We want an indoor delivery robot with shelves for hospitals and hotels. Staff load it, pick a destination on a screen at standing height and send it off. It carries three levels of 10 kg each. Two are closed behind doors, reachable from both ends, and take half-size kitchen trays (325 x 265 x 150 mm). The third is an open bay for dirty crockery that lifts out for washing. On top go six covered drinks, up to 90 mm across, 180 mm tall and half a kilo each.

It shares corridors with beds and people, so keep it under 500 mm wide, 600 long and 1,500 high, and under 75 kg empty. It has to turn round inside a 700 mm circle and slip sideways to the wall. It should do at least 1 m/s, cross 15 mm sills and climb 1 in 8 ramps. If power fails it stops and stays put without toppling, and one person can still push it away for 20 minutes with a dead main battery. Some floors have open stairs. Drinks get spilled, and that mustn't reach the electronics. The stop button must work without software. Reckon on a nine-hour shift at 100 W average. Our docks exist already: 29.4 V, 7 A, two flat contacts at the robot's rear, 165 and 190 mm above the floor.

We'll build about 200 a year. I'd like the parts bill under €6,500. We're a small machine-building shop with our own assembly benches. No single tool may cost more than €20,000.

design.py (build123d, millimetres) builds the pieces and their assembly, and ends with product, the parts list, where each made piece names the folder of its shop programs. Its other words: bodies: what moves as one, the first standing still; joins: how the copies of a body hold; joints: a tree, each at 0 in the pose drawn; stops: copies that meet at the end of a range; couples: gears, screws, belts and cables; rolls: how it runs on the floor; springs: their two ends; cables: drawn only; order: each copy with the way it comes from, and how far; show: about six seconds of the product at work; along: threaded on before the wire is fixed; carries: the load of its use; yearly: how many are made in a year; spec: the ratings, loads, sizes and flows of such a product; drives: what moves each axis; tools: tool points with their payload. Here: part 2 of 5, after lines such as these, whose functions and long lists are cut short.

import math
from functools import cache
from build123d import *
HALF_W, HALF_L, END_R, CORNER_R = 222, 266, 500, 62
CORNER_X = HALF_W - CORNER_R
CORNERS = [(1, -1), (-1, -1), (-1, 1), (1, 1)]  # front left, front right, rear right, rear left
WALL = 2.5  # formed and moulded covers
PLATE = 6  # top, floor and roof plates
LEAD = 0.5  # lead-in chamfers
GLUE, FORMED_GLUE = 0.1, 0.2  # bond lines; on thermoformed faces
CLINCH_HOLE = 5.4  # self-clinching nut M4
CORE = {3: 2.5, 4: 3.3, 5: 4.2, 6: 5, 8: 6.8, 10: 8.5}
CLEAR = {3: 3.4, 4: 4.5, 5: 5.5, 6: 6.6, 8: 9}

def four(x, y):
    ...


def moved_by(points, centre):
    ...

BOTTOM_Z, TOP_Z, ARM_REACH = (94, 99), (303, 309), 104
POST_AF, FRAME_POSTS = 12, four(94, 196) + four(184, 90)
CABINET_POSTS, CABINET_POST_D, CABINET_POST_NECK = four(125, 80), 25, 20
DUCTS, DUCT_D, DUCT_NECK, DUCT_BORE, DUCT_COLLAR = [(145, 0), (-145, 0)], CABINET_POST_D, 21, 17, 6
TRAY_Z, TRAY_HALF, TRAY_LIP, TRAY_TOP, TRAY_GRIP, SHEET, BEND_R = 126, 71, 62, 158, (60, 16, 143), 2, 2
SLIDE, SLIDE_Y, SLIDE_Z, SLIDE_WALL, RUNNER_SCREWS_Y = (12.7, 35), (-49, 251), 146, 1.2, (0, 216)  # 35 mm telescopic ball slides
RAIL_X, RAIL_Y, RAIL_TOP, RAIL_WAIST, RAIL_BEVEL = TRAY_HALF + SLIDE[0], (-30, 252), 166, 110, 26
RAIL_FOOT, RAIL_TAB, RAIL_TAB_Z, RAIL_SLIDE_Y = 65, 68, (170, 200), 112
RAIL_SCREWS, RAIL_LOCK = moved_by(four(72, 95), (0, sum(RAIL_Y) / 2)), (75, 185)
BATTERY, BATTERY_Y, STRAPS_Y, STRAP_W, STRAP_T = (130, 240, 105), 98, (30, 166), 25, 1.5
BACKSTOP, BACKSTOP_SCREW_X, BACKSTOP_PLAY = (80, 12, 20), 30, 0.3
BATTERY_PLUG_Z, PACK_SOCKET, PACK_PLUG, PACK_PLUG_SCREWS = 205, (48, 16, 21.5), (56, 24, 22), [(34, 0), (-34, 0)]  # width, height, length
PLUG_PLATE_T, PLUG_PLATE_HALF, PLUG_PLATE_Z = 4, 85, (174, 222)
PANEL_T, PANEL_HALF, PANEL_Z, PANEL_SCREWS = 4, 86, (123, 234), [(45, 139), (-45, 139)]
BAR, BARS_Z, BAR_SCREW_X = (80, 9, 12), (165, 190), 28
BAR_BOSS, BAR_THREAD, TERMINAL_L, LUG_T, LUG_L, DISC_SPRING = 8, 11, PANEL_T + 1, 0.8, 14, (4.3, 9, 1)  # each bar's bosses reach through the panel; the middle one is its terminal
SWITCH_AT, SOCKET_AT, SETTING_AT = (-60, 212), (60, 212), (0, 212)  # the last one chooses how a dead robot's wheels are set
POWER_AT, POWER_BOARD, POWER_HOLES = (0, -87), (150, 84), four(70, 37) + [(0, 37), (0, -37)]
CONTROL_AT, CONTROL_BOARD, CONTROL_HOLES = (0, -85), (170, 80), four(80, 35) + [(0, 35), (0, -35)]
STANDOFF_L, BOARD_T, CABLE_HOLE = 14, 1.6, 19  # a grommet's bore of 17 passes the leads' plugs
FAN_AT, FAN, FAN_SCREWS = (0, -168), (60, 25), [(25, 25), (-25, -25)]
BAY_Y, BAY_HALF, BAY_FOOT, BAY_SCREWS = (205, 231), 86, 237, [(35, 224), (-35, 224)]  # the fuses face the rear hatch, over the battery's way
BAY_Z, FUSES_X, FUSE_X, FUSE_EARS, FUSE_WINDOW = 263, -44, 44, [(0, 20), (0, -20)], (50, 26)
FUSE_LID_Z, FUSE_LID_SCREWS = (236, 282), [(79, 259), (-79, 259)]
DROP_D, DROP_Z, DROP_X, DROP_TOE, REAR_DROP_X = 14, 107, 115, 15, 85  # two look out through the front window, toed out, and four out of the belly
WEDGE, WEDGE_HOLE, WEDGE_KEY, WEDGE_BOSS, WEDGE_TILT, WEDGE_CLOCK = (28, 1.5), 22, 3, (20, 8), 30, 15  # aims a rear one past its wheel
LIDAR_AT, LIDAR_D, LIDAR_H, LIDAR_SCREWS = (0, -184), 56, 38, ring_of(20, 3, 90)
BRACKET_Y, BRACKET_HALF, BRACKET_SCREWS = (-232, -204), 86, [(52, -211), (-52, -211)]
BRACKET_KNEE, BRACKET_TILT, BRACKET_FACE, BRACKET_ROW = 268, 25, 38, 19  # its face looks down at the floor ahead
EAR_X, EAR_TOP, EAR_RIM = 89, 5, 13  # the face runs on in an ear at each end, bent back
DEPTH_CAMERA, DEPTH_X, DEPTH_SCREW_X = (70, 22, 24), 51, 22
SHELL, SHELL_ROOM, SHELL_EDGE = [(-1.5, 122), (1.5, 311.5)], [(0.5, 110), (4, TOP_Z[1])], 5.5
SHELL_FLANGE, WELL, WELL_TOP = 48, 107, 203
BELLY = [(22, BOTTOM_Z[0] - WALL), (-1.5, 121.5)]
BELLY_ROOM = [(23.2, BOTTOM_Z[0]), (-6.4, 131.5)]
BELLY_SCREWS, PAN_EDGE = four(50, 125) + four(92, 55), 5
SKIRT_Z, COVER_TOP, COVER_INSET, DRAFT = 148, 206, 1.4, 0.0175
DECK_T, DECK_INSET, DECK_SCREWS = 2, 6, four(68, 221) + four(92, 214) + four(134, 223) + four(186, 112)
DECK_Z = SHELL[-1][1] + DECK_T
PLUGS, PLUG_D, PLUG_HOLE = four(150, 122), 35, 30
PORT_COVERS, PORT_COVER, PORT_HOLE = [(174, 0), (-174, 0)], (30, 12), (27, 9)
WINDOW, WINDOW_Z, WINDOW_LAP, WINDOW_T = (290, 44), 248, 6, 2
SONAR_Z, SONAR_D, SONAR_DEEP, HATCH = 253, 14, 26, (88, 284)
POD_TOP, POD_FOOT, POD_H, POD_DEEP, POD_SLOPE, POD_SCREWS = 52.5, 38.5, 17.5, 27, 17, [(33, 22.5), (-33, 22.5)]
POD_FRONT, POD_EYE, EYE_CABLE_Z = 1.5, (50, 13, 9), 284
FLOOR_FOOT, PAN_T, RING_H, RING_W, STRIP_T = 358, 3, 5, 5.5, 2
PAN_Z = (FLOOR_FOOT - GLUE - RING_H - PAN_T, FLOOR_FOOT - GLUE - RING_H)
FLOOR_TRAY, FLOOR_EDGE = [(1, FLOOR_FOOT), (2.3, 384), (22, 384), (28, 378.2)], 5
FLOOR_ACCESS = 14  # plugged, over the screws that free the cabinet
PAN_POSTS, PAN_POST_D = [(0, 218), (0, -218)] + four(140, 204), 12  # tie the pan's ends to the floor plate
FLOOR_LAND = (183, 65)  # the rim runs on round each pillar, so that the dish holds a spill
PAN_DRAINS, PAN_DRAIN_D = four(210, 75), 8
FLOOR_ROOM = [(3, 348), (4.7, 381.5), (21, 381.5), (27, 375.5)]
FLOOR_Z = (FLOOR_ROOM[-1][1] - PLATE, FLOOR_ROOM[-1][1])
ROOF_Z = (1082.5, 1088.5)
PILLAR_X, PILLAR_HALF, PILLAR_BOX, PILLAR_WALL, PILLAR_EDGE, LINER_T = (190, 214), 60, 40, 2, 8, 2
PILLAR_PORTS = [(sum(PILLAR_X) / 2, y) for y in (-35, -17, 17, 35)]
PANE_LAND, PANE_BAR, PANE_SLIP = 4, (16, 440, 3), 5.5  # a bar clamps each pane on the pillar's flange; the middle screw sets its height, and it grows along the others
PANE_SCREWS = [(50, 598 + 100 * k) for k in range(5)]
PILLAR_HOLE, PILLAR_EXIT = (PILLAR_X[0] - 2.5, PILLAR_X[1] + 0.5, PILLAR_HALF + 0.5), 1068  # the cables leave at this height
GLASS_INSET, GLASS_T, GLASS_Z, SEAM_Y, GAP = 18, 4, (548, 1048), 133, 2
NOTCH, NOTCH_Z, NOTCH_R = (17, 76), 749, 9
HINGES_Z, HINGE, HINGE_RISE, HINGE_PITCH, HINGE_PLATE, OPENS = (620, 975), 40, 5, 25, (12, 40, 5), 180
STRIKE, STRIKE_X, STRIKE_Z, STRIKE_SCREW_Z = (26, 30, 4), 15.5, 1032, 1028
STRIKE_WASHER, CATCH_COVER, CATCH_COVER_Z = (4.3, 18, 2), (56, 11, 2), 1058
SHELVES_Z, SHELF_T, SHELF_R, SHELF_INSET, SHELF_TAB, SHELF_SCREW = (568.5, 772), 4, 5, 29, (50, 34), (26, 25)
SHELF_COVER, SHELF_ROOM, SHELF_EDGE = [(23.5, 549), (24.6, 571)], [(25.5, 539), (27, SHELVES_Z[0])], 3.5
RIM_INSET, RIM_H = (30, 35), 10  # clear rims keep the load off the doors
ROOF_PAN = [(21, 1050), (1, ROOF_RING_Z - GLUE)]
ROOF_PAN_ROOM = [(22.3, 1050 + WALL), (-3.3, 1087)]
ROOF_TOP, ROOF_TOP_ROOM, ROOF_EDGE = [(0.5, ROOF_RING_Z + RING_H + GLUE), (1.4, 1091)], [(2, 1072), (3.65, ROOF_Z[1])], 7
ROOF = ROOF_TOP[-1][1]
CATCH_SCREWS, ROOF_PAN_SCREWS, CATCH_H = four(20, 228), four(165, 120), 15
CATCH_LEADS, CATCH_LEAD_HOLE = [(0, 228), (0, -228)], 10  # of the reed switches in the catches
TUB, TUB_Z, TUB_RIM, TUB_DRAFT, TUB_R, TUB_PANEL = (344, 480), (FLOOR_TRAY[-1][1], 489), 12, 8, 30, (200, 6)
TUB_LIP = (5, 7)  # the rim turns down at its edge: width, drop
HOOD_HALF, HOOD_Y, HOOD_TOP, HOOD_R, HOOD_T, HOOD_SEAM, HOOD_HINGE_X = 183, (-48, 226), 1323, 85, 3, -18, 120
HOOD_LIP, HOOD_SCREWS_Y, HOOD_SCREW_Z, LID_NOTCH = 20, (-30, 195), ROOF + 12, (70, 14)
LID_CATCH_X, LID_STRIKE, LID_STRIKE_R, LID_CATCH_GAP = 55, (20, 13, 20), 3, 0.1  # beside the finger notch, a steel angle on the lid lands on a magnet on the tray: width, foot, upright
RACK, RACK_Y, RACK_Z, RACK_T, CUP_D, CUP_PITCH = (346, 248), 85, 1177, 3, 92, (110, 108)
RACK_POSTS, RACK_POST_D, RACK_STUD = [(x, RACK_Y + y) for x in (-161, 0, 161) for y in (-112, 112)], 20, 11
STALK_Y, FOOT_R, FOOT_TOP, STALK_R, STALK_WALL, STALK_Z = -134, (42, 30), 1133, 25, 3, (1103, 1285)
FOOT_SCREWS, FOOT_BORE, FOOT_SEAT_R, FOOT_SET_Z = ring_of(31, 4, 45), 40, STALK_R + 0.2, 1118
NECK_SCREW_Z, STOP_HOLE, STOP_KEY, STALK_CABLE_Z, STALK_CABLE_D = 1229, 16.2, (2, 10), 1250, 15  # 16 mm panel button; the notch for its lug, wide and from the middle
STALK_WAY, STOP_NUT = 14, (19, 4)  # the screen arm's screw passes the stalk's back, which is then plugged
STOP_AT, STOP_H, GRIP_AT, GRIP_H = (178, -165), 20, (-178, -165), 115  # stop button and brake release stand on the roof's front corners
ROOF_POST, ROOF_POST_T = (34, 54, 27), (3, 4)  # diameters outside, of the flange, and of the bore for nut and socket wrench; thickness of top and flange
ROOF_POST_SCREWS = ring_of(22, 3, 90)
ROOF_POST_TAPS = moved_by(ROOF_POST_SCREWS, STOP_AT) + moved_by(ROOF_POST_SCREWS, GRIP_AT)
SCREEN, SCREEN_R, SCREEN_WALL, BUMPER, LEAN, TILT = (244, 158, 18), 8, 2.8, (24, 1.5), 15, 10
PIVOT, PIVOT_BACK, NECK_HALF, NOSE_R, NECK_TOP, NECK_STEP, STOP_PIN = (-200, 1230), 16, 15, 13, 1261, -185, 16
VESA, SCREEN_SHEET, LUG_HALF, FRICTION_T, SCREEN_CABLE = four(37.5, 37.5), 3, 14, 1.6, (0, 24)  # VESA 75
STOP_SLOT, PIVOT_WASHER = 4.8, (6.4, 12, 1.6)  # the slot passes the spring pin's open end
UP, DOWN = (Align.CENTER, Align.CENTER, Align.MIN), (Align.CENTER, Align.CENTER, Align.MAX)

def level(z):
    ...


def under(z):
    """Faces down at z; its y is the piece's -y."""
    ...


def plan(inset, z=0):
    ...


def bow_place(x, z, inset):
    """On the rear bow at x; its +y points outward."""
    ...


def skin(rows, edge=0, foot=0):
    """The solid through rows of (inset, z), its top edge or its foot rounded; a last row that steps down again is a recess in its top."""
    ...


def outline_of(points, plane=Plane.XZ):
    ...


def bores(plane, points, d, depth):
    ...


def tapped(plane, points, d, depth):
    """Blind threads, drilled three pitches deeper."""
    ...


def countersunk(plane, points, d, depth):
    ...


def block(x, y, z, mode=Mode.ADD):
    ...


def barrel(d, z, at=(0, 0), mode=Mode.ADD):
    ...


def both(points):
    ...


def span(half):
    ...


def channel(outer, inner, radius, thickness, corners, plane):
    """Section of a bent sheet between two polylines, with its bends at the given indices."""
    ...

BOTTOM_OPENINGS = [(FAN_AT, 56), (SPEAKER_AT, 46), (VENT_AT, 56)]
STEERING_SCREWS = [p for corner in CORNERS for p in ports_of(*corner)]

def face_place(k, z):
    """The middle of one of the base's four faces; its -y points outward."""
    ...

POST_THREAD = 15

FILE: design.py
def stepped(*steps):
    """A turned outline from the top down through (diameter, top, bottom), with a lead-in at each end."""
    points = [(d / 2, z) for d, top, bottom in steps for z in (top, bottom)]
    (r0, z0), (r1, z1) = points[0], points[-1]
    return [(r0 - LEAD, z0), (r0, z0 - LEAD), *points[1:-1], (r1, z1 + LEAD), (r1 - LEAD, z1)]


def solid_outline(points):
    return outline_of([(0, points[0][1]), *points, (0, points[-1][1])])


CABINET_POST = stepped((CABINET_POST_NECK, FLOOR_Z[0], PAN_Z[0]), (CABINET_POST_D, PAN_Z[0], TOP_Z[1]))
DUCT = stepped((DUCT_NECK, PAN_Z[1] + DUCT_COLLAR, PAN_Z[0]), (DUCT_D, PAN_Z[0], TOP_Z[1]), (DUCT_NECK, TOP_Z[1], TOP_Z[1] - 4))


def make_cabinet_post():
    with BuildPart() as post:
        revolve(solid_outline(CABINET_POST), Axis.Z)
        for face in (level(FLOOR_Z[0]), under(TOP_Z[1])):
            tapped(face, [(0, 0)], 6, POST_THREAD)
    return post.part


def make_cable_duct():
    with BuildPart() as duct:
        revolve(solid_outline(DUCT), Axis.Z)
        barrel(DUCT_BORE, (TOP_Z[0], DUCT[0][1]), mode=Mode.SUBTRACT)
    return duct.part


RAIL_HALF, BENT = (RAIL_Y[1] - RAIL_Y[0]) / 2, SHEET + BEND_R
RAIL_FEET = [(x, y - sum(RAIL_Y) / 2) for x, y in RAIL_SCREWS if x > 0]
RAIL_SLIDE_HOLES = both([(RAIL_SLIDE_Y, SLIDE_Z)])


def rail_web():
    """Between its three bends, in y and z. It dips in the middle for the service panel's leads."""
    foot, end = BOTTOM_Z[1] + BENT, RAIL_HALF - BENT
    half = [(RAIL_WAIST, foot), (RAIL_WAIST, foot + BENT), (end - BEND_R, foot + RAIL_BEVEL), (end - BEND_R, RAIL_TAB_Z[0]), (end, RAIL_TAB_Z[0]), (end, RAIL_TAB_Z[1]), (RAIL_WAIST, RAIL_TAB_Z[1]), (RAIL_WAIST - RAIL_BEVEL, RAIL_TOP)]
    with BuildSketch() as web:
        add(outline_of(half + [(-y, z) for y, z in half[::-1]], Plane.XY))
        with Locations(*RAIL_SLIDE_HOLES):
            Circle(CLINCH_HOLE / 2, mode=Mode.SUBTRACT)
    return web.sketch


def make_battery_rail():
    x, t, foot = RAIL_X, SHEET, BOTTOM_Z[1]
    with BuildPart() as rail:
        extrude(Plane.YZ.offset(x) * rail_web(), t, dir=(1, 0, 0))
        extrude(channel([(RAIL_FOOT, foot), (x + t, foot), (x + t, foot + 2 * BENT)], [(RAIL_FOOT, foot + t), (x, foot + t), (x, foot + 2 * BENT)], BEND_R, t, (1,), Plane.XZ), RAIL_WAIST, both=True)
        for m in (1, -1):  # tabs for the plug plate and the service panel
            end, root = m * RAIL_HALF, m * (RAIL_HALF - 2 * BENT)
            extrude(channel([(RAIL_TAB, end), (x + t, end), (x + t, root)], [(RAIL_TAB, end - m * t), (x, end - m * t), (x, root)], BEND_R, t, (1,), level(RAIL_TAB_Z[0])), RAIL_TAB_Z[1] - RAIL_TAB_Z[0], dir=(0, 0, 1))
        bores(level(foot + t), RAIL_FEET, CLINCH_HOLE, t)
        bores(Plane.XZ.offset(RAIL_HALF), [RAIL_LOCK], CLINCH_HOLE, 2 * RAIL_HALF)
    return rail.part


TRAY_Y = (BATTERY_Y - BATTERY[1] / 2 - BENT, RAIL_Y[1])
TRAY_SIDE = (TRAY_Y[0] + 10, TRAY_Y[1] - 10)
STRAP_SLOT = (BATTERY[0] / 2 - 1, STRAP_W + 3, TRAY_Z + 7)  # from this x, so long, and up the side to this z
BACKSTOP_Y = BATTERY_Y + BATTERY[1] / 2 + BACKSTOP_PLAY + BACKSTOP[1] / 2
BACKSTOP_SCREWS = both([(BACKSTOP_SCREW_X, BACKSTOP_Y)])
RUNNER_SCREWS = [(y, SLIDE_Z) for y in RUNNER_SCREWS_Y]


def tray_section(a, b, plane):
    t = SHEET
    return channel([(a, TRAY_TOP), (a, TRAY_Z), (b, TRAY_Z), (b, TRAY_TOP)], [(a + t, TRAY_TOP), (a + t, TRAY_Z + t), (b - t, TRAY_Z + t), (b - t, TRAY_TOP)], BEND_R, t, (1, 2), plane)


def make_battery_tray():
    rear = Plane.XZ.offset(SHEET - TRAY_Y[1])
    with BuildPart() as tray:
        extrude(tray_section(*TRAY_Y, Plane.YZ), TRAY_LIP, both=True)
        extrude(tray_section(*span(TRAY_HALF), Plane.XZ.offset(-TRAY_SIDE[0])), TRAY_SIDE[1] - TRAY_SIDE[0], dir=(0, 1, 0))
        for y in STRAPS_Y:
            for m in (1, -1):
                block((m * STRAP_SLOT[0], m * TRAY_HALF), (y - STRAP_SLOT[1] / 2, y + STRAP_SLOT[1] / 2), (TRAY_Z, STRAP_SLOT[2]), Mode.SUBTRACT)
        with BuildSketch(rear):  # for the hand that pulls it out
            with Locations((0, TRAY_GRIP[2])):
                SlotOverall(*TRAY_GRIP[:2])
        extrude(amount=-SHEET, mode=Mode.SUBTRACT)
        bores(rear, PANEL_SCREWS, CLINCH_HOLE, SHEET)
        bores(Plane.YZ.offset(TRAY_HALF), RUNNER_SCREWS, CLINCH_HOLE, 2 * TRAY_HALF)
        bores(level(TRAY_Z + SHEET), BACKSTOP_SCREWS, CLEAR[5], SHEET)
    return tray.part


def make_battery_stop():
    with BuildPart() as bar:  # holds the pack on its plug
        Box(*BACKSTOP, align=UP)
        tapped(under(0), both([(BACKSTOP_SCREW_X, 0)]), 5, 12)
    return bar.part


PLUG_PLATE_SCREWS = moved_by(PACK_PLUG_SCREWS, (0, BATTERY_PLUG_Z))


def make_plug_plate():
    face = Plane.XZ.offset(-RAIL_Y[0])
    with BuildPart() as plate:  # across the rails' front ends
        with BuildSketch(face):
            with Locations((0, sum(PLUG_PLATE_Z) / 2)):
                RectangleRounded(2 * PLUG_PLATE_HALF, PLUG_PLATE_Z[1] - PLUG_PLATE_Z[0], 4)
            with Locations((0, BATTERY_PLUG_Z)):
                RectangleRounded(PACK_SOCKET[0] + 4, PACK_SOCKET[1] + 4, 3, mode=Mode.SUBTRACT)
        extrude(amount=PLUG_PLATE_T)
        bores(face.offset(PLUG_PLATE_T), both([RAIL_LOCK]), CLEAR[4], PLUG_PLATE_T)
        bores(face.offset(PLUG_PLATE_T), PLUG_PLATE_SCREWS, 4, PLUG_PLATE_T)
    return plate.part


BAR_SCREWS = [(m * BAR_SCREW_X, z) for z in BARS_Z for m in (1, -1)]
TERMINALS = [(0, z) for z in BARS_Z]


def make_service_panel():
    face = Plane.XZ.offset(-RAIL_Y[1])
    with BuildPart() as panel:
        with BuildSketch(face):
            with Locations((0, sum(PANEL_Z) / 2)):
                RectangleRounded(2 * PANEL_HALF, PANEL_Z[1] - PANEL_Z[0], 4)
        extrude(amount=-PANEL_T)
        bores(face, PANEL_SCREWS + both([RAIL_LOCK]), CLEAR[4], PANEL_T)
        bores(face, BAR_SCREWS + TERMINALS, BAR_BOSS + 0.3, PANEL_T)
        bores(face, [SWITCH_AT, SOCKET_AT, SETTING_AT], STOP_HOLE, PANEL_T)  # 16 mm push switches, GX16 socket
    return panel.part


BAR_BOSSES = [(both([(BAR_SCREW_X, 0)]), PANEL_T), ([(0, 0)], TERMINAL_L)]


def make_charging_bar():
    with BuildPart() as bar:
        with BuildSketch():
            SlotOverall(BAR[0], BAR[1])
        extrude(amount=BAR[2])
        chamfer(bar.edges().group_by(Axis.Z)[-1], 1)
        for spots, length in BAR_BOSSES:
            for spot in spots:
                barrel(BAR_BOSS, (-length, 0), spot)
            tapped(under(-length), spots, 4, BAR_THREAD)
    return bar.part


BAY_FACE = BAY_Y[0] + SHEET
FUSE_SPOTS = [(FUSES_X, BAY_Z), (FUSE_X, BAY_Z)]
FUSE_SCREWS = [p for spot in FUSE_SPOTS for p in moved_by(FUSE_EARS, spot)]


def bay_openings():
    """In the web, by x and z: for the fuse holders' terminals, the clinch nuts and the rear sensors' leads."""
    with BuildSketch() as openings:
        with Locations(*FUSE_SPOTS):
            RectangleRounded(*FUSE_WINDOW, 3)
        with Locations(*FUSE_SCREWS, *FUSE_LID_SCREWS):
            Circle(CLINCH_HOLE / 2)
        with Locations((0, SONAR_Z)):
            Circle(CABLE_HOLE / 2)
    return openings.sketch


def make_fuse_bracket():
    (a, b), t, top = BAY_Y, SHEET, TOP_Z[0]
    with BuildPart() as bracket:
        extrude(channel([(a, BAY_FOOT), (a, top), (b, top)], [(a + t, BAY_FOOT), (a + t, top - t), (b, top - t)], BEND_R, t, (1,), Plane.YZ), BAY_HALF, both=True)
        extrude(Plane.XZ.offset(-a) * bay_openings(), t, dir=(0, 1, 0), mode=Mode.SUBTRACT)
        bores(level(top), BAY_SCREWS, CLEAR[4], t)
    return bracket.part


def make_fuse_lid():
    face = Plane.XZ.offset(-RAIL_Y[1])
    with BuildPart() as lid:
        with BuildSketch(face):
            with Locations((0, sum(FUSE_LID_Z) / 2)):
                RectangleRounded(2 * PANEL_HALF, FUSE_LID_Z[1] - FUSE_LID_Z[0], 4)
        extrude(amount=-PANEL_T)
        bores(face, FUSE_LID_SCREWS, CLEAR[4], PANEL_T)
        bores(face, [(0, SONAR_Z)], SONAR_D + 0.2, PANEL_T)
    return lid.part


CAMERA_FACE = Plane(Pos(0, BRACKET_Y[0], BRACKET_KNEE) * Rot(90 + BRACKET_TILT, 0, 0))  # its y runs up to the knee
DEPTH_SPOTS, EAR_DROP = both([(DEPTH_X, -BRACKET_ROW)]), DROP_X - EAR_X
FRONT_DROPS = [CAMERA_FACE.location * Pos(m * EAR_X, -BRACKET_ROW, -BENT) * Rot(0, m * DROP_TOE, 0) * Pos(m * EAR_DROP, 0, BENT) for m in (1, -1)]
DEPTH_SCREWS = [(x + m * DEPTH_SCREW_X, y) for x, y in DEPTH_SPOTS for m in (1, -1)]
BRACKET_OPENINGS = [(0, -BRACKET_ROW), *DEPTH_SPOTS]


def ears_section():
    """Across the face, from the tip of one ear to the tip of the other."""
    toe, lines = math.radians(DROP_TOE), []
    for radius in (BENT, BEND_R):
        knee, reach = radius * math.tan(toe / 2), EAR_DROP + EAR_RIM
        half = [(EAR_X + knee, radius - BENT), (EAR_X + knee + (knee + reach) * math.cos(toe), radius - BENT - (knee + reach) * math.sin(toe))]
        lines.append([(-x, z) for x, z in half[::-1]] + half)
    return channel(*lines, BEND_R, SHEET, (1, 2), Plane(CAMERA_FACE.from_local_coords((0, -EAR_TOP)), CAMERA_FACE.x_dir, -CAMERA_FACE.y_dir))


def make_camera_bracket():
    (a, b), t = BRACKET_Y, SHEET
    outer_foot, inner_foot = [tuple(CAMERA_FACE.from_local_coords((0, -BRACKET_FACE, z)))[1:] for z in (0, -t)]
    inner_knee = (a + t, BRACKET_KNEE + t * math.tan(math.radians(BRACKET_TILT / 2)))
    with BuildPart() as bracket:
        extrude(channel([outer_foot, (a, BRACKET_KNEE), (a, TOP_Z[0]), (b, TOP_Z[0])], [inner_foot, inner_knee, (a + t, TOP_Z[0] - t), (b, TOP_Z[0] - t)], BEND_R, t, (1, 2), Plane.YZ), BRACKET_HALF, both=True)
        bores(level(TOP_Z[0]), BRACKET_SCREWS, CLEAR[4], t)
        bores(Plane.XZ.offset(-a), [(0, EYE_CABLE_Z)], CABLE_HOLE, t)
        extrude(ears_section(), BRACKET_FACE - EAR_TOP, dir=-CAMERA_FACE.y_dir)
        for spots, d in ((DEPTH_SCREWS, CLEAR[3]), (BRACKET_OPENINGS, CABLE_HOLE)):
            bores(CAMERA_FACE, spots, d, t)
        for place in FRONT_DROPS:
            bores(Plane(place), [(0, 0)], DROP_D, t)
    return bracket.part


def bare_board(size, holes):
    with BuildPart() as board:
        with BuildSketch():
            RectangleRounded(*size, 3)
        extrude(amount=BOARD_T)
        bores(level(BOARD_T), holes, 3.2, BOARD_T)
    return board.part


def make_power_board():
    return bare_board(POWER_BOARD, POWER_HOLES)


def make_control_board():
    return bare_board(CONTROL_BOARD, CONTROL_HOLES)


# ---------------------------------------------------------------- base covers

def pod_outline(play=0, over=0):
    """The pod seen from outside, about the deck's top."""
    slope = (POD_TOP - POD_FOOT) / POD_H
    half = [(POD_TOP + play + over * slope, over - DECK_T), (POD_FOOT + play, -DECK_T - POD_H - play)]
    return half + [(-x, z) for x, z in half[::-1]]


POD_NOTCH = pod_outline(0.3, 12)
ROUTER_R = 5


def shell_opening(points, plane, round_at=()):
    with BuildSketch(plane) as opening:
        add(outline_of(points, Plane.XY))
        if round_at:
            fillet([opening.vertices().sort_by_distance((*points[k], 0))[0] for k in round_at], ROUTER_R + 0.5)
    return opening.sketch


def shell_face(k):
    return Plane(face_place(k, DECK_Z) * Plane.XZ.location)


def shell_openings(k):
    """By name: the outline on that face, and how deep it reaches."""
    foot, top = SHELL[0][1] - 10 - DECK_Z, HATCH[1] - DECK_Z
    hatch = [(HATCH[0], foot), (HATCH[0], top), (-HATCH[0], top), (-HATCH[0], foot)]  # the battery's way out, and the fuses over it
    openings = {"pod's notch": (shell_opening(POD_NOTCH, Plane.XY, (1, 2)), POD_DEEP + 0.5)}
    if k == 0:
        with BuildSketch() as window:
            with Locations((0, WINDOW_Z - DECK_Z)):
                SlotOverall(*WINDOW)
        openings["window"] = window.sketch, 26
    if k == 2:
        openings["hatch"] = shell_opening(hatch, Plane.XY, (1, 2)), 10
    return openings


TIP_HOLES, TIP_HOLE = [(x, y) for x, y in STEERING_SCREWS if abs(x) > CORNER_X - 10] + BAY_SCREWS, 8  # over the tips of screws that come from beneath


def make_shell():
    with BuildPart() as shell:
        add(skin(SHELL, SHELL_EDGE))
        add(skin(SHELL_ROOM, SHELL_EDGE - WALL), mode=Mode.SUBTRACT)
        extrude(plan(SHELL_FLANGE, TOP_Z[0]), 2 * PLATE, mode=Mode.SUBTRACT)
        bores(level(DECK_Z), DECK_SCREWS, 6, PLATE)
        bores(level(DECK_Z), TIP_HOLES, TIP_HOLE, PLATE)
        for sx, sy in CORNERS:  # wheel wells
            block((sx * WELL, sx * 300), (sy * WELL, sy * 300), (BOTTOM_Z[0], WELL_TOP), Mode.SUBTRACT)
        for k in range(4):
            outside = shell_face(k).offset(10)
            for outline, depth in shell_openings(k).values():
                extrude(outside * outline, depth + 10, dir=-outside.z_dir, mode=Mode.SUBTRACT)
            if k % 2:
                bores(outside, [(0, SONAR_Z - DECK_Z)], SONAR_D + 0.2, 20)
    return shell.part


GRILLE = [(at[0], at[1] + k * 10, 2 * math.sqrt((d / 2) ** 2 - (k * 10) ** 2)) for at, d in BOTTOM_OPENINGS for k in range(-2, 3)]
GRILLE_W, HEAD_HOLE = 6, 12
BELLY_SLOPE = (BELLY[0][0] - BELLY[1][0]) / (BELLY[1][1] - BELLY[0][1])
DROP_INSET = BELLY[0][0] - (DROP_Z - BELLY[0][1]) * BELLY_SLOPE
BELLY_LEAN = Rot(90 + math.degrees(math.atan(BELLY_SLOPE)), 0, 0)
SIDE_DROPS = [Rot(0, 0, angle) * Pos(0, DROP_INSET - HALF_W, DROP_Z) * BELLY_LEAN for angle in (90, 270)]  # left, right
WEDGES = [bow_place(m * REAR_DROP_X, DROP_Z, DROP_INSET) * Rot(0, 0, 180) * BELLY_LEAN * Rot(0, 0, 90 + m * (90 - WEDGE_CLOCK)) for m in (1, -1)]  # rear left, rear right
WEDGE_SEAT = Rot(0, WEDGE_TILT, 0) * Pos(0, 0, WEDGE_BOSS[1])
WEDGE_KEY_AT = (0, WEDGE_HOLE / 2)


def make_belly():
    with BuildPart() as belly:
        add(skin(BELLY, foot=PAN_EDGE))
        add(skin(BELLY_ROOM, foot=PAN_EDGE - WALL), mode=Mode.SUBTRACT)
        with BuildSketch(level(BELLY[0][1])):
            with Locations(*four(WELL + 100, WELL + 100)):
                RectangleRounded(200, 200, ROUTER_R + 1)
        extrude(amount=40, mode=Mode.SUBTRACT)
        with BuildSketch(level(BELLY[0][1])):  # fan, speaker and air outlet
            for x, y, length in GRILLE:
                with Locations((x, y)):
                    SlotOverall(length, GRILLE_W)
        extrude(amount=WALL, mode=Mode.SUBTRACT)
        bores(level(BOTTOM_Z[0]), FRAME_POSTS + RAIL_SCREWS, HEAD_HOLE, WALL)
        for place in SIDE_DROPS:
            bores(Plane(place), [(0, 0)], DROP_D, 2 * WALL)
        for place in WEDGES:
            bores(Plane(place).offset(1), [(0, 0)], WEDGE_HOLE, 2 * WALL)
            bores(Plane(place).offset(1), [WEDGE_KEY_AT], WEDGE_KEY, 2 * WALL)
        bores(level(BOTTOM_Z[0]), BELLY_SCREWS + moved_by(FAN_SCREWS, FAN_AT), CLEAR[4], WALL)
    return belly.part


def make_sensor_wedge():
    seat = Plane(WEDGE_SEAT)
    with BuildPart() as wedge:  # its flange lies on the belly at z = 0, and its key sets where it aims
        with Locations(seat):
            Cylinder(WEDGE_BOSS[0] / 2, 2 * WEDGE_BOSS[1], align=DOWN)
        split(bisect_by=Plane.XY, keep=Keep.TOP)
        barrel(WEDGE[0], (0, WEDGE[1]))
        barrel(WEDGE_HOLE - 0.4, (-WALL, 0))
        barrel(WEDGE_KEY - 0.4, (-WALL, 0), WEDGE_KEY_AT)
        bores(seat, [(0, 0)], DROP_D + 0.2, 3 * WEDGE_BOSS[1])
    return wedge.part


def make_deck():
    top = level(DECK_Z)
    with BuildPart() as deck:
        extrude(plan(DECK_INSET, DECK_Z - DECK_T), DECK_T)
        for k in range(4):
            half = [(POD_TOP + 8, -10), (POD_FOOT - 1, POD_SLOPE)]
            extrude(outline_of(half + [(-x, y) for x, y in half[::-1]], Plane(face_place(k, DECK_Z))), DECK_T, dir=(0, 0, -1), mode=Mode.SUBTRACT)
            bores(Plane(face_place(k, DECK_Z)), POD_SCREWS, CLEAR[3], DECK_T)
        bores(top, DECK_SCREWS, CLEAR[4], DECK_T)
        bores(top, CABINET_POSTS + DUCTS, DUCT_D + 1, DECK_T)
        bores(top, PLUGS, PLUG_HOLE, DECK_T)
        bores(top, [LIDAR_AT], LIDAR_D + 2, DECK_T)
        with BuildSketch(top):
            with Locations(*PORT_COVERS):
                SlotOverall(*PORT_HOLE, rotation=90)
        extrude(amount=-DECK_T, mode=Mode.SUBTRACT)
    return deck.part


POD_FACE = Plane((0, POD_SLOPE / 2, -POD_SLOPE / 2), (1, 0, 0), (0, -1, 1))


def pod_facets(wall):
    """The scoop in front of the camera's face and its two cheeks, or the same a wall deeper."""
    flare, deep = (POD_TOP - POD_FOOT + 1) / POD_SLOPE, POD_SLOPE + wall * math.sqrt(2)
    corners = lambda z: [(m * (POD_FOOT - 1.5 + 0.4 * wall + flare * (deep + z - y)), y) for m, y in ((1, -10), (1, deep + z), (-1, deep + z), (-1, -10))]
    return Solid.make_loft([outline_of(corners(z), level(z)).wire() for z in (0, -deep - 5)], True)

@cache
def pod_blank():
    with BuildPart() as pod:
        extrude(shell_opening(pod_outline(), Plane.XZ.offset(-POD_FRONT), (1, 2)), POD_DEEP - POD_FRONT, dir=(0, 1, 0))
        block(span(POD_TOP - 1), (0, POD_DEEP), (0, -2 * POD_H), Mode.INTERSECT)
        add(pod_facets(0), mode=Mode.SUBTRACT)
        add(Solid.make_box(140, 40, 40, Plane((-70, POD_FRONT + WALL, -DECK_T - WALL - 40))) - pod_facets(WALL), mode=Mode.SUBTRACT)
        with BuildSketch(POD_FACE):
            SlotOverall(POD_EYE[0] + 0.3, POD_EYE[1] + 0.3)
        extrude(amount=-POD_EYE[2], mode=Mode.SUBTRACT)
    return pod.part


def make_camera_pod():
    with BuildPart() as pod:
        add(pod_blank())
        bores(level(-DECK_T), POD_SCREWS, CLEAR[3], WALL)
    return pod.part


WINDOW_R = END_R - 3  # its outer face lies behind the shell
WINDOW_ARC = 2 * WINDOW_R * math.asin(WINDOW[0] / 2 / WINDOW_R) + 2 * WINDOW_LAP


def make_window():
    half = math.degrees(WINDOW_ARC / 2 / WINDOW_R)
    with BuildPart() as window:
        with BuildSketch(Plane.YZ.rotated((0, 0, -half))):
            with Locations((WINDOW_T / 2 - WINDOW_R, 0)):
                Rectangle(WINDOW_T, WINDOW[1] + 2 * WINDOW_LAP)
        revolve(axis=Axis.Z, revolution_arc=2 * half)
        bores(Plane.XZ.offset(END_R), [(0, SONAR_Z - WINDOW_Z)], SONAR_D + 0.2, 10)
    return window.part


# ---------------------------------------------------------------- cabinet

def pillar_openings(z):
    with BuildSketch(level(z)) as holes:
        with Locations(*both([(sum(PILLAR_HOLE[:2]) / 2, 0)])):
            RectangleRounded(PILLAR_HOLE[1] - PILLAR_HOLE[0], 2 * PILLAR_HOLE[2], 3.5)
    return holes.sketch


def lightened(z, windows):
    with BuildSketch(level(z)) as cut:
        for x, y, w, h in windows:
            with Locations((x, y)):
                RectangleRounded(w, h, min(12, w / 2 - 1))
    extrude(cut.sketch, PLATE, mode=Mode.SUBTRACT)


def make_floor_pan():
    with BuildPart() as pan:
        extrude(plan(2, PAN_Z[0]), PAN_Z[1] - PAN_Z[0])
        bores(level(PAN_Z[1]), CABINET_POSTS + DUCTS, DUCT_NECK + 0.4, PAN_T)
        bores(level(PAN_Z[1]), PAN_DRAINS, PAN_DRAIN_D, PAN_T)
        bores(level(PAN_Z[1]), PAN_POSTS, CLEAR[5], PAN_T)  # wide, so that the sheet can grow
    return pan.part


PAN_POST = stepped((PAN_POST_D, FLOOR_Z[0], PAN_Z[1]))


def make_pan_post():
    with BuildPart() as post:
        revolve(solid_outline(PAN_POST), Axis.Z)
        barrel(4, (PAN_Z[1], FLOOR_Z[0]), mode=Mode.SUBTRACT)
    return post.part


def make_light_ring():
    with BuildPart() as ring:
        extrude(plan(0), RING_H)
        extrude(plan(RING_W), RING_H, mode=Mode.SUBTRACT)
    return ring.part


PILLAR_CABLE = both([(PILLAR_PORTS[0][0], 0)])


def make_floor_plate():
    with BuildPart() as plate:
        extrude(plan(6, FLOOR_Z[0]), PLATE)
        lightened(FLOOR_Z[0], [*[(x, 0, 85, 120) for x in (-52, 52)], *[(x, y, 72, 100) for x, y in four(45, 175)], *[(x, y, 80, 70) for x, y in four(145, 160)]])
        countersunk(level(FLOOR_Z[1]), CABINET_POSTS, 6, PLATE)
        countersunk(level(FLOOR_Z[1]), PAN_POSTS, 4, PLATE)
        bores(level(FLOOR_Z[1]), both(PILLAR_PORTS), CLEAR[6], PLATE)
        bores(level(FLOOR_Z[1]), PILLAR_CABLE, CABLE_HOLE, PLATE)
    return plate.part


def floor_body(rows, wall):
    """The tray's outside, or with a wall the room under it."""
    (rim, top), (dish, floor) = rows[-2:]
    with BuildPart() as body:
        add(skin(rows, FLOOR_EDGE - wall))
        for m in (1, -1):
            for z, grown in ((top, -0.4 * wall), (floor, dish - rim - 0.4 * wall)):
                with BuildSketch(level(z)):
                    with Locations((m * (FLOOR_LAND[0] + 12), 0)):
                        RectangleRounded(24 + 2 * grown, 2 * (FLOOR_LAND[1] + grown), 5 + grown)
            loft(ruled=True)
    return body.part


def make_floor_tray():
    with BuildPart() as tray:
        add(floor_body(FLOOR_TRAY, 0))
        add(floor_body(FLOOR_ROOM, WALL), mode=Mode.SUBTRACT)
        extrude(pillar_openings(FLOOR_Z[0]), 20, mode=Mode.SUBTRACT)
        bores(level(FLOOR_TRAY[1][1]), CABINET_POSTS + PAN_POSTS, FLOOR_ACCESS, 20)
    return tray.part


PANE_X = (HALF_W - GLASS_INSET - GLASS_T, HALF_W - GLASS_INSET)


def pillar_section():
    (inner, outer), w, flange = PILLAR_X, PILLAR_WALL, PILLAR_HALF - PILLAR_BOX
    with BuildSketch(level(FLOOR_Z[1])) as section:
        with Locations(((inner + outer) / 2, 0)):
            Rectangle(outer - inner, 2 * PILLAR_HALF)
        fillet(section.vertices().group_by(Axis.X)[-1], PILLAR_EDGE)
        with Locations(*[(inner, m * PILLAR_HALF) for m in (1, -1)]):  # rebates for the panes
            Rectangle(2 * (PANE_X[1] - inner), 2 * flange, mode=Mode.SUBTRACT)
        with Locations(*[((PANE_X[1] + PANE_LAND + outer - w) / 2, m * (PILLAR_BOX + (flange - 5) / 2)) for m in (1, -1)]):  # the flanges are hollow behind their lands
            RectangleRounded(outer - w - PANE_X[1] - PANE_LAND, flange - 5, 1.5, mode=Mode.SUBTRACT)
        with Locations(((inner + outer) / 2, 0)):
            RectangleRounded(outer - inner - 2 * w, 2 * (PILLAR_BOX - w), 1.5, mode=Mode.SUBTRACT)
        with Locations(*PILLAR_PORTS[1:3]):
            Rectangle(outer - inner, w)
        with Locations(*[(inner + 2.5, m * SHELF_SCREW[0]) for m in (1, -1)]):  # metal for the shelves' screws
            Rectangle(5, 9)
        with Locations(*PILLAR_PORTS):
            Circle(5)
            Circle(CORE[6] / 2, mode=Mode.SUBTRACT)
    return section.sketch


SHELF_SCREWS = [(m * SHELF_SCREW[0], z - SHELF_SCREW[1]) for z in SHELVES_Z for m in (1, -1)]
PILLAR_THREAD = 18


def make_pillar():
    with BuildPart() as pillar:
        extrude(pillar_section(), ROOF_Z[0] - FLOOR_Z[1])
        bores(level(ROOF_Z[0]), PILLAR_PORTS, 6, PILLAR_THREAD)
        bores(under(FLOOR_Z[1]), PILLAR_PORTS, 6, PILLAR_THREAD)
        bores(Plane.YZ.offset(PILLAR_X[0] + 5), SHELF_SCREWS, 5, 5)
        bores(Plane.YZ.offset(PANE_X[1] + PANE_LAND), both(PANE_SCREWS), 4, PANE_LAND)
        bores(Plane.YZ.offset(PILLAR_X[0] + PILLAR_WALL), [(0, PILLAR_EXIT)], CABLE_HOLE, PILLAR_WALL)
    return pillar.part


LINER_X = PILLAR_X[0] - LINER_T


def make_pillar_liner():
    with BuildPart() as liner:
        block((LINER_X, PILLAR_X[0]), span(PILLAR_HALF - 3), (FLOOR_Z[1] + 0.5, ROOF_PAN[0][1] + 5))
        bores(Plane.YZ.offset(PILLAR_X[0]), SHELF_SCREWS, 6, LINER_T)
        bores(Plane.YZ.offset(PILLAR_X[0]), both(PANE_SCREWS), 8.5, LINER_T)  # the panes' screws pass
    return liner.part


SHELF_CUT = (LINER_X - SHELF_T - SHELF_R - 5, PILLAR_HALF + 4)  # where the sheet steps back round a pillar


def shelf_flat():
    with BuildSketch() as flat:
        add(plan(SHELF_INSET))
        with Locations(*both([(SHELF_CUT[0] + 20, 0)])):
            RectangleRounded(40, 2 * SHELF_CUT[1], 3, mode=Mode.SUBTRACT)
    return flat.sketch


def make_shelf():
    x, t, drop = LINER_X, SHELF_T, SHELF_TAB[1]
    with BuildPart() as shelf:
        extrude(shelf_flat(), -t)
        extrude(channel([(-x, -drop), (-x, 0), (x, 0), (x, -drop)], [(t - x, -drop), (t - x, -t), (x - t, -t), (x - t, -drop)], SHELF_R, t, (1, 2), Plane.XZ), SHELF_TAB[0], both=True)
        bores(Plane.YZ.offset(x), [(m * SHELF_SCREW[0], -SHELF_SCREW[1]) for m in (1, -1)], CLEAR[5], 2 * x)
    return shelf.part


def make_shelf_cover():
    with BuildPart() as cover:
        add(skin(SHELF_COVER, SHELF_EDGE))
        add(skin(SHELF_ROOM, SHELF_EDGE - WALL), mode=Mode.SUBTRACT)
        extrude(pillar_openings(SHELF_ROOM[0][1]), 40, mode=Mode.SUBTRACT)
    return cover.part


def make_shelf_rim():
    with BuildPart() as rim:
        extrude(plan(RIM_INSET[0]), RIM_H)
        extrude(plan(RIM_INSET[1]), RIM_H, mode=Mode.SUBTRACT)
        block(span(HALF_W), (SEAM_Y, HALF_L), (0, RIM_H), Mode.INTERSECT)
    return rim.part


def hinge_holes(line, middles):
    """Two for each leaf, on a line beside the seam."""
    return [(line, middle + m * HINGE_PITCH / 2) for middle in middles for m in (1, -1)]


PANE_HOLES, DOOR_HOLES = [hinge_holes(SEAM_Y + m * HINGE_PITCH / 2, HINGES_Z) for m in (-1, 1)]


def make_hinge_plate():
    with BuildPart() as plate:  # takes a leaf's screws, behind the acrylic
        with BuildSketch():
            RectangleRounded(*HINGE_PLATE[:2], 2)
        extrude(amount=HINGE_PLATE[2])
        bores(level(HINGE_PLATE[2]), hinge_holes(0, [0]), 4, HINGE_PLATE[2])
    return plate.part


def make_pane():
    with BuildPart() as pane:
        block(span(GLASS_T / 2), (PILLAR_BOX + 0.2, SEAM_Y - GAP / 2), GLASS_Z)
        bores(Plane.YZ.offset(GLASS_T / 2), PANE_HOLES + PANE_SCREWS[2:3], CLEAR[4], GLASS_T)
        bores(Plane.YZ.offset(GLASS_T / 2), PANE_SCREWS[:2] + PANE_SCREWS[3:], PANE_SLIP, GLASS_T)
    return pane.part


def make_pane_bar():
    with BuildPart() as bar:
        with BuildSketch():
            RectangleRounded(*PANE_BAR[:2], 3)
        extrude(amount=PANE_BAR[2])
        bores(level(PANE_BAR[2]), [(0, z - PANE_SCREWS[2][1]) for _, z in PANE_SCREWS], CLEAR[4], PANE_BAR[2])
    return bar.part


@cache
def make_door():
    with BuildPart() as door:
        extrude(plan(GLASS_INSET, GLASS_Z[0]), GLASS_Z[1] - GLASS_Z[0])
        extrude(plan(GLASS_INSET + GLASS_T, GLASS_Z[0]), GLASS_Z[1] - GLASS_Z[0], mode=Mode.SUBTRACT)
        block((GAP / 2, 300), (SEAM_Y + GAP / 2, 300), GLASS_Z, Mode.INTERSECT)
        with BuildSketch(Plane.XZ.offset(-HALF_L)):  # finger notch
            with Locations((0, NOTCH_Z)):
                RectangleRounded(2 * NOTCH[0], NOTCH[1], NOTCH_R)
        extrude(amount=40, mode=Mode.SUBTRACT)
        bores(Plane(bow_place(STRIKE_X, STRIKE_SCREW_Z, GLASS_INSET + GLASS_T) * Plane.XZ.offset(1).location), [(0, 0)], CLEAR[4], 2 * GLASS_T)
        bores(Plane.YZ.offset(PANE_X[1]), DOOR_HOLES, CLEAR[4], GLASS_T)
    return door.part


def make_door_mirrored():
    with BuildPart() as door:
        add(make_door())
        mirror(about=Plane.YZ, mode=Mode.REPLACE)
    return door.part


def make_strike():
    with BuildPart() as strike:
        with BuildSketch():
            RectangleRounded(*STRIKE[:2], 4)
        extrude(amount=STRIKE[2])
        bores(level(STRIKE[2]), [(0, STRIKE_SCREW_Z - STRIKE_Z)], 4, STRIKE[2])
    return strike.part


ROOF_STANDOFFS = CATCH_SCREWS + ROOF_PAN_SCREWS


def make_roof_pan():
    with BuildPart() as pan:
        add(skin(ROOF_PAN, foot=PAN_EDGE))
        add(skin(ROOF_PAN_ROOM, foot=PAN_EDGE - WALL), mode=Mode.SUBTRACT)
        extrude(pillar_openings(ROOF_PAN[0][1]), 30, mode=Mode.SUBTRACT)
        bores(level(ROOF_PAN_ROOM[0][1]), ROOF_STANDOFFS, CLEAR[4], WALL)
        bores(level(ROOF_PAN_ROOM[0][1]), CATCH_LEADS, CATCH_LEAD_HOLE, WALL)
    return pan.part


ROOF_PAN_TILT = math.atan2(ROOF_PAN[0][0] - ROOF_PAN[1][0], ROOF_PAN[1][1] - ROOF_PAN[0][1])
CATCH_COVER_INSET = ROOF_PAN[0][0] - (CATCH_COVER_Z - ROOF_PAN[0][1]) * math.tan(ROOF_PAN_TILT)
CATCH_COVER_R = round((END_R - CATCH_COVER_INSET) / math.cos(ROOF_PAN_TILT))  # its back follows the roof pan's bow


def make_catch_cover():
    length, height, t = CATCH_COVER
    half = math.degrees(length / 2 / CATCH_COVER_R)
    with BuildPart() as cover:
        with BuildSketch(Plane.YZ.rotated((0, 0, -half))):
            with Locations((-CATCH_COVER_R - t / 2, 0)):
                Rectangle(t, height)
        revolve(axis=Axis.Z, revolution_arc=2 * half)
    return cover.part


def make_roof_plate():
    with BuildPart() as plate:
        extrude(plan(12, ROOF_Z[0]), PLATE)
        lightened(ROOF_Z[0], [*[(x, 75, 130, 180) for x in (-80, 80)], *[(x, -115, 90, 90) for x in (-105, 105)], *[(x, -196, 110, 40) for x in (-100, 100)], *[(x, 211, 100, 40) for x in (-90, 90)]])
        top = level(ROOF_Z[1])
        countersunk(top, both(PILLAR_PORTS), 6, PLATE)
        bores(top, ROOF_STANDOFFS, 4, PLATE)
        bores(top, RACK_POSTS, 6, PLATE)
        bores(top, moved_by(FOOT_SCREWS, (0, STALK_Y)), CLEAR[5], PLATE)
        bores(top, [(0, STALK_Y)], FOOT_BORE, PLATE)
        bores(top, [STOP_AT, GRIP_AT], ROOF_POST[2], PLATE)
        bores(top, ROOF_POST_TAPS, 4, PLATE)
    return plate.part


def make_roof_top():
    with BuildPart() as top:
        add(skin(ROOF_TOP, ROOF_EDGE))
        add(skin(ROOF_TOP_ROOM, ROOF_EDGE - WALL), mode=Mode.SUBTRACT)
        bores(level(ROOF), [(0, STALK_Y)], 2 * FOOT_R[0] + 1, WALL)
        bores(level(ROOF), RACK_POSTS, 8, WALL)
        bores(level(ROOF), [STOP_AT, GRIP_AT], ROOF_POST[2], WALL)
        bores(level(ROOF), ROOF_POST_TAPS, CLEAR[4], WALL)
    return top.part


def tub_body(wall, top):
    """The tub's bowl, or with a wall the room in it; each long side has a shallow panel."""
    foot = TUB_Z[0] + wall
    lean = lambda z: TUB_RIM + wall + TUB_DRAFT * (TUB_Z[1] - z) / (TUB_Z[1] - TUB_Z[0])
    sections = []
    for z in (foot, top):
        x, y = TUB[0] / 2 - lean(z), TUB[1] / 2 - lean(z)
        panel = TUB_PANEL[0] / 2 + wall / 4
        half = [(x, -y), (x, -panel - 12), (x - TUB_PANEL[1], -panel), (x - TUB_PANEL[1], panel), (x, panel + 12), (x, y)]
        with BuildSketch(level(z)) as section:
            add(outline_of(half + [(-a, -b) for a, b in half], Plane.XY))
            fillet([v for v in section.vertices() if abs(v.Y) > y - 1], TUB_R - wall)
            fillet([v for v in section.vertices() if abs(v.Y) < panel + 13], 15)
        sections.append(section.sketch)
    with BuildPart() as body:
        loft(sections, ruled=True)
        fillet(body.edges().group_by(Axis.Z)[0], 8 - wall)
    return body.part


def tub_rim(wall, beyond=0):
    """All that lies under the rim's top, or with a wall under its underside; beyond: how far its slope runs on past the edge."""
    width, drop = TUB_LIP
    shift = wall * (math.hypot(width, drop) - width) / drop
    with BuildPart() as rim:
        for inset, z in ((width + shift, TUB_Z[1] - wall), (shift - beyond, TUB_Z[1] - wall - drop * (1 + beyond / width))):
            with BuildSketch(level(z)):
                RectangleRounded(TUB[0] - 2 * inset, TUB[1] - 2 * inset, TUB_R + TUB_RIM - inset)
        loft(ruled=True)
        fillet(rim.edges().group_by(Axis.Z)[-1], 2 * WALL - wall)
    return rim.part


def make_tub():
    with BuildPart() as tub:
        add(tub_rim(0, TUB_LIP[0]))
        add(tub_rim(WALL, TUB_LIP[0]), mode=Mode.SUBTRACT)
        with BuildSketch(level(TUB_Z[1])):
            RectangleRounded(*TUB, TUB_R + TUB_RIM)
        extrude(amount=TUB_Z[0] - TUB_Z[1], mode=Mode.INTERSECT)
        add(tub_body(0, TUB_Z[1] - 1))
        add(tub_body(WALL, TUB_Z[1] + 1), mode=Mode.SUBTRACT)
    return tub.part


# ---------------------------------------------------------------- hood and cup rack

HOOD_IN = HOOD_HALF - HOOD_T
HOOD_BASE, HOOD_FOOT = ROOF + 0.1, ROOF + 0.5
HOOD_TRAY_Y = (HOOD_Y[0] + HOOD_T + 1, HOOD_Y[1] - HOOD_T - 2)
HOOD_SCREWS = [(y, HOOD_SCREW_Z) for y in HOOD_SCREWS_Y]
LID_FOOT = ROOF + 4
LID_CATCH = Pos(LID_CATCH_X, HOOD_Y[1] - HOOD_T, HOOD_BASE + SHEET + GLUE)
HOOD_FRONT_HOLES, HOOD_LID_HOLES = [[(x, y) for y, x in hinge_holes(HOOD_SEAM + m * HINGE_PITCH / 2, span(HOOD_HINGE_X))] for m in (-1, 1)]


def make_hood_tray():
    x, t, top = HOOD_IN, SHEET, HOOD_BASE + HOOD_LIP
    with BuildPart() as tray:
        extrude(channel([(-x, top), (-x, HOOD_BASE), (x, HOOD_BASE), (x, top)], [(t - x, top), (t - x, HOOD_BASE + t), (x - t, HOOD_BASE + t), (x - t, top)], BEND_R, t, (1, 2), Plane.XZ.offset(-HOOD_TRAY_Y[0])), HOOD_TRAY_Y[1] - HOOD_TRAY_Y[0], dir=(0, 1, 0))
        bores(level(HOOD_BASE + t), RACK_POSTS, CLEAR[6], t)
        bores(Plane.YZ.offset(x), HOOD_SCREWS, CLINCH_HOLE, 2 * x)
    return tray.part


def make_hood_side():
    a, b, top = HOOD_Y[0] + HOOD_T, HOOD_Y[1] - HOOD_T, HOOD_TOP - HOOD_T
    with BuildPart() as side:
        with BuildSketch(Plane.YZ) as outline:
            add(outline_of([(a, HOOD_FOOT), (b, HOOD_FOOT), (b, top), (a, top)], Plane.XY))
            fillet(outline.vertices().sort_by_distance((b, top, 0))[0], HOOD_R - HOOD_T)
            fillet(outline.vertices().sort_by_distance((a, top, 0))[0], HOOD_T + 1)
        extrude(amount=HOOD_T, dir=(1, 0, 0))
        bores(Plane.YZ.offset(HOOD_T), HOOD_SCREWS, CLEAR[4], HOOD_T)
    return side.part


def make_hood_front():
    a, b, t = HOOD_Y[0], HOOD_SEAM - GAP / 2, HOOD_T
    with BuildPart() as front:
        extrude(channel([(a, HOOD_FOOT), (a, HOOD_TOP), (b, HOOD_TOP)], [(a + t, HOOD_FOOT), (a + t, HOOD_TOP - t), (b, HOOD_TOP - t)], t + 1, t, (1,), Plane.YZ), HOOD_HALF, both=True)
        bores(level(HOOD_TOP), HOOD_FRONT_HOLES, CLEAR[4], t)
    return front.part


def make_hood_lid():
    a, b, t = HOOD_SEAM + GAP / 2, HOOD_Y[1], HOOD_T
    with BuildPart() as lid:
        extrude(channel([(a, HOOD_TOP), (b, HOOD_TOP), (b, LID_FOOT)], [(a, HOOD_TOP - t), (b - t, HOOD_TOP - t), (b - t, LID_FOOT)], HOOD_R - t, t, (1,), Plane.YZ), HOOD_HALF, both=True)
        with BuildSketch(Plane.XZ.offset(-b)):  # finger notch
            with Locations((0, LID_FOOT)):
                RectangleRounded(LID_NOTCH[0], 2 * LID_NOTCH[1], NOTCH_R)
        extrude(amount=t, mode=Mode.SUBTRACT)
        bores(level(HOOD_TOP), HOOD_LID_HOLES, CLEAR[4], t)
    return lid.part


def make_lid_strike():
    (w, foot, upright), t = LID_STRIKE, SHEET
    with BuildPart() as strike:
        extrude(channel([(-foot, 0), (0, 0), (0, upright)], [(-foot, t), (-t, t), (-t, upright)], BEND_R, t, (1,), Plane.YZ), w / 2, both=True)
        fillet(strike.edges().filter_by(Axis.Z).group_by(Axis.Y)[0] + strike.edges().filter_by(Axis.Y).group_by(Axis.Z)[-1], LID_STRIKE_R)
    return strike.part


def make_rack_plate():
    with BuildPart() as plate:
        with BuildSketch(level(RACK_Z)):
            with Locations((0, RACK_Y)):
                RectangleRounded(*RACK, 12)
                with GridLocations(*CUP_PITCH, 3, 2):
                    Circle(CUP_D / 2, mode=Mode.SUBTRACT)
        extrude(amount=RACK_T)
        bores(level(RACK_Z + RACK_T), RACK_POSTS, CLEAR[4], RACK_T)
    return plate.part


RACK_FOOT = HOOD_BASE + SHEET
RACK_POST = stepped((RACK_POST_D, RACK_Z, RACK_FOOT), (4.6, RACK_FOOT, RACK_FOOT - 2), (6, RACK_FOOT - 2, RACK_FOOT - RACK_STUD))


def make_rack_post():
    with BuildPart() as post:
        revolve(solid_outline(RACK_POST), Axis.Z)
        tapped(level(RACK_Z), [(0, 0)], 4, 10)
    return post.part


# ---------------------------------------------------------------- stalk and screen

FOOT_OUTSIDE = [(FOOT_R[1] - 1, FOOT_TOP), (FOOT_R[1], FOOT_TOP - 1), (FOOT_R[0], ROOF + 4), (FOOT_R[0], ROOF_Z[1] + LEAD), (FOOT_R[0] - LEAD, ROOF_Z[1])]
FOOT_INSIDE = [(FOOT_SEAT_R + LEAD, FOOT_TOP), (FOOT_SEAT_R, FOOT_TOP - LEAD), (FOOT_SEAT_R, STALK_Z[0]), (FOOT_BORE / 2, STALK_Z[0]), (FOOT_BORE / 2, ROOF_Z[1])]
FOOT_SETS = [Rot(0, 0, a) * Pos(0, 0, FOOT_SET_Z) * Rot(0, 90, 0) for a in (60, 120)]  # at the back
BACK = Plane((0, 0, 0), (-1, 0, 0), (0, 1, 0))


def make_stalk_foot():
    with BuildPart() as foot:
        revolve(outline_of(FOOT_OUTSIDE + FOOT_INSIDE[::-1]), Axis.Z)
        tapped(under(ROOF_Z[1]), FOOT_SCREWS, 5, 11)
        for place in FOOT_SETS:
            bores(Plane(place).offset(FOOT_R[0]), [(0, 0)], 5, FOOT_R[0] - 20)
    return foot.part


def make_stalk_tube():
    with BuildPart() as tube:
        barrel(2 * STALK_R, STALK_Z)
        barrel(2 * (STALK_R - STALK_WALL), STALK_Z, mode=Mode.SUBTRACT)
        bores(BACK.offset(STALK_R), [(0, NECK_SCREW_Z)], STALK_WAY, STALK_R)  # passes the arm's screw
        bores(Plane.XZ.offset(STALK_R), [(0, NECK_SCREW_Z)], CLEAR[8], STALK_R)
        bores(Plane.XZ.offset(STALK_R), [(0, STALK_CABLE_Z)], STALK_CABLE_D, STALK_R)
    return tube.part


def roof_post(height):
    """It stands on the roof at z = 0, with a 16 mm unit nutted in its top."""
    (outside, flange, bore), (top, foot) = ROOF_POST, ROOF_POST_T
    with BuildPart() as post:
        barrel(outside, (0, height))
        fillet(post.edges().group_by(Axis.Z)[-1], 2)
        barrel(flange, (0, foot))
        barrel(bore, (0, height - top), mode=Mode.SUBTRACT)
        bores(level(height), [(0, 0)], STOP_HOLE, top)
        bores(level(foot), ROOF_POST_SCREWS, CLEAR[4], foot)
    return post.part


def make_stop_seat():
    with BuildPart() as seat:
        add(roof_post(STOP_H))
        with BuildSketch(level(STOP_H)):  # for the button's lug
            SlotCenterPoint((0, -STOP_HOLE / 4), (0, STOP_KEY[0] / 2 - STOP_KEY[1]), STOP_KEY[0])
        extrude(amount=-ROOF_POST_T[0], mode=Mode.SUBTRACT)
    return seat.part


def make_release_grip():
    return roof_post(GRIP_H)


NECK_ROOT = STALK_Y - 18


def neck_side():
    y, z = PIVOT
    with BuildSketch(Plane.YZ) as side:
        add(outline_of([(NECK_ROOT, z - NOSE_R), (NECK_ROOT, NECK_TOP), (NECK_STEP, NECK_TOP), (NECK_STEP, z + NOSE_R), (y, z + NOSE_R), (y, z - NOSE_R)], Plane.XY))
        with Locations(PIVOT):
            Circle(NOSE_R)
        fillet([side.vertices().sort_by_distance((NECK_STEP, h, 0))[0] for h in (NECK_TOP, z + NOSE_R)], 6)
    return side.sketch


def make_screen_arm():
    with BuildPart() as arm:
        extrude(neck_side(), NECK_HALF, both=True)
        barrel(2 * STALK_R, STALK_Z, (0, STALK_Y), Mode.SUBTRACT)
        tapped(BACK.offset(STALK_Y - STALK_R + 1), [(0, NECK_SCREW_Z)], 8, 16)
        bores(BACK.offset(NECK_ROOT), [(0, STALK_CABLE_Z)], STALK_CABLE_D, NECK_ROOT - NECK_STEP + 6)
        bores(Plane.YZ.offset(NECK_HALF), [PIVOT], 6.1, 2 * NECK_HALF)
        bores(Plane.YZ.offset(NECK_HALF), [(PIVOT[0] + STOP_PIN, PIVOT[1])], 4, 2 * NECK_HALF)
    return arm.part


LUG_X = NECK_HALF + FRICTION_T
LUG_END = PIVOT_BACK + STOP_PIN + 7
BRACKET_EAR, BRACKET_WAIST = 45, LUG_X - SCREEN_SHEET - 3


def bracket_web():
    with BuildSketch() as web:
        RectangleRounded(2 * BRACKET_EAR, 2 * BRACKET_EAR, 6)
        with Locations(*both([(BRACKET_WAIST + 25, 0)])):
            RectangleRounded(50, 2 * LUG_HALF + 6, 1.4, mode=Mode.SUBTRACT)
        with Locations(*VESA):
            Circle(CLEAR[4] / 2, mode=Mode.SUBTRACT)
        with Locations(SCREEN_CABLE):
            Circle(STALK_CABLE_D / 2, mode=Mode.SUBTRACT)
    return web.sketch


def lug_holes():
    """About the pivot; x runs up the screen and y toward its glass."""
    swing = TILT - math.degrees((STOP_SLOT - 4.1) / 2 / STOP_PIN)
    with BuildSketch() as holes:
        Circle(3.1)
        SlotArc(CenterArc((0, 0), STOP_PIN, LEAN - 90 - swing, 2 * swing), STOP_SLOT)
    return holes.sketch


def make_screen_bracket():
    x, t = LUG_X + SCREEN_SHEET, SCREEN_SHEET
    with BuildPart() as bracket:  # its web lies on the screen's back, z = 0
        extrude(bracket_web(), -t)
        extrude(channel([(-x, -t - LUG_END), (-x, 0), (x, 0), (x, -t - LUG_END)], [(t - x, -t - LUG_END), (t - x, -t), (x - t, -t), (x - t, -t - LUG_END)], t, t, (1, 2), Plane.XZ), LUG_HALF, both=True)
        extrude(Plane((0, 0, -t - PIVOT_BACK), (0, 1, 0), (1, 0, 0)) * lug_holes(), x, both=True, mode=Mode.SUBTRACT)
    return bracket.part


def drafted(w, h, r, z, at=(0, 0), way=1):
    """A rounded box between two heights that narrows downward by its draft, or widens; w, h and r hold at the screen's front."""
    sections = []
    for height in z:
        less = way * (SCREEN[2] - height) * DRAFT
        with BuildSketch(level(height)) as section:
            with Locations(at):
                RectangleRounded(w - 2 * less, h - 2 * less, r - less)
        sections.append(section.sketch)
    return Solid.make_loft([s.wire() for s in sections], True)


BUMPERS = four(*[side / 2 + BUMPER[1] - BUMPER[0] / 2 for side in SCREEN[:2]])


@cache
def screen_body():
    w, h, d = SCREEN
    with BuildPart() as body:
        add(drafted(w, h, SCREEN_R, (0, d)))
        for at in BUMPERS:
            add(drafted(BUMPER[0], BUMPER[0], SCREEN_R + BUMPER[1], (0, d), at))
    return body.part


GLASS_LIP, GLASS_ROOM, SCREEN_GLASS, INSERT_L, SEAT_RIB = 1.2, 1, 2, 6, (4, 1.5)


def make_screen_housing():
    w, h, d = SCREEN
    with BuildPart() as housing:
        add(screen_body())
        add(drafted(w - 2 * SCREEN_WALL, h - 2 * SCREEN_WALL, SCREEN_R - SCREEN_WALL, (WALL, d)), mode=Mode.SUBTRACT)
        for x, y in BUMPERS:
            add(drafted(BUMPER[0] - 2 * SCREEN_WALL, BUMPER[0] - 2 * SCREEN_WALL, SCREEN_R + BUMPER[1] - SCREEN_WALL, (WALL, d), (x, y)), mode=Mode.SUBTRACT)
        fillet(housing.faces().filter_by(Plane.XY).filter_by_position(Axis.Z, WALL - 0.1, WALL + 0.1).edges(), 1)
        for points, size in ((four(w / 4, h / 2 - SCREEN_WALL - 1), SEAT_RIB[::-1]), (four(w / 2 - SCREEN_WALL - 1, h / 4), SEAT_RIB)):  # the glass is bedded on these ribs
            for at in points:
                add(drafted(*size, 0.4, (d - SCREEN_GLASS, 1), at, -1))
        add(drafted(w - 2 * GLASS_LIP, h - 2 * GLASS_LIP, SCREEN_R - GLASS_LIP, (d - SCREEN_GLASS, d)), mode=Mode.SUBTRACT)
        with Locations(*[(x, y, WALL) for x, y in VESA]):
            Cone(5, 4.9, INSERT_L - WALL, align=UP)
        bores(level(INSERT_L), VESA, 5, INSERT_L)
        bores(level(WALL), [SCREEN_CABLE], STALK_CABLE_D, WALL)
    return housing.part


# ---------------------------------------------------------------- standard parts

def key_socket(z, across, depth):
    with BuildSketch(level(z)) as socket:
        RegularPolygon(across / 2, 6, major_radius=False)
    extrude(socket.sketch, -depth, mode=Mode.SUBTRACT)
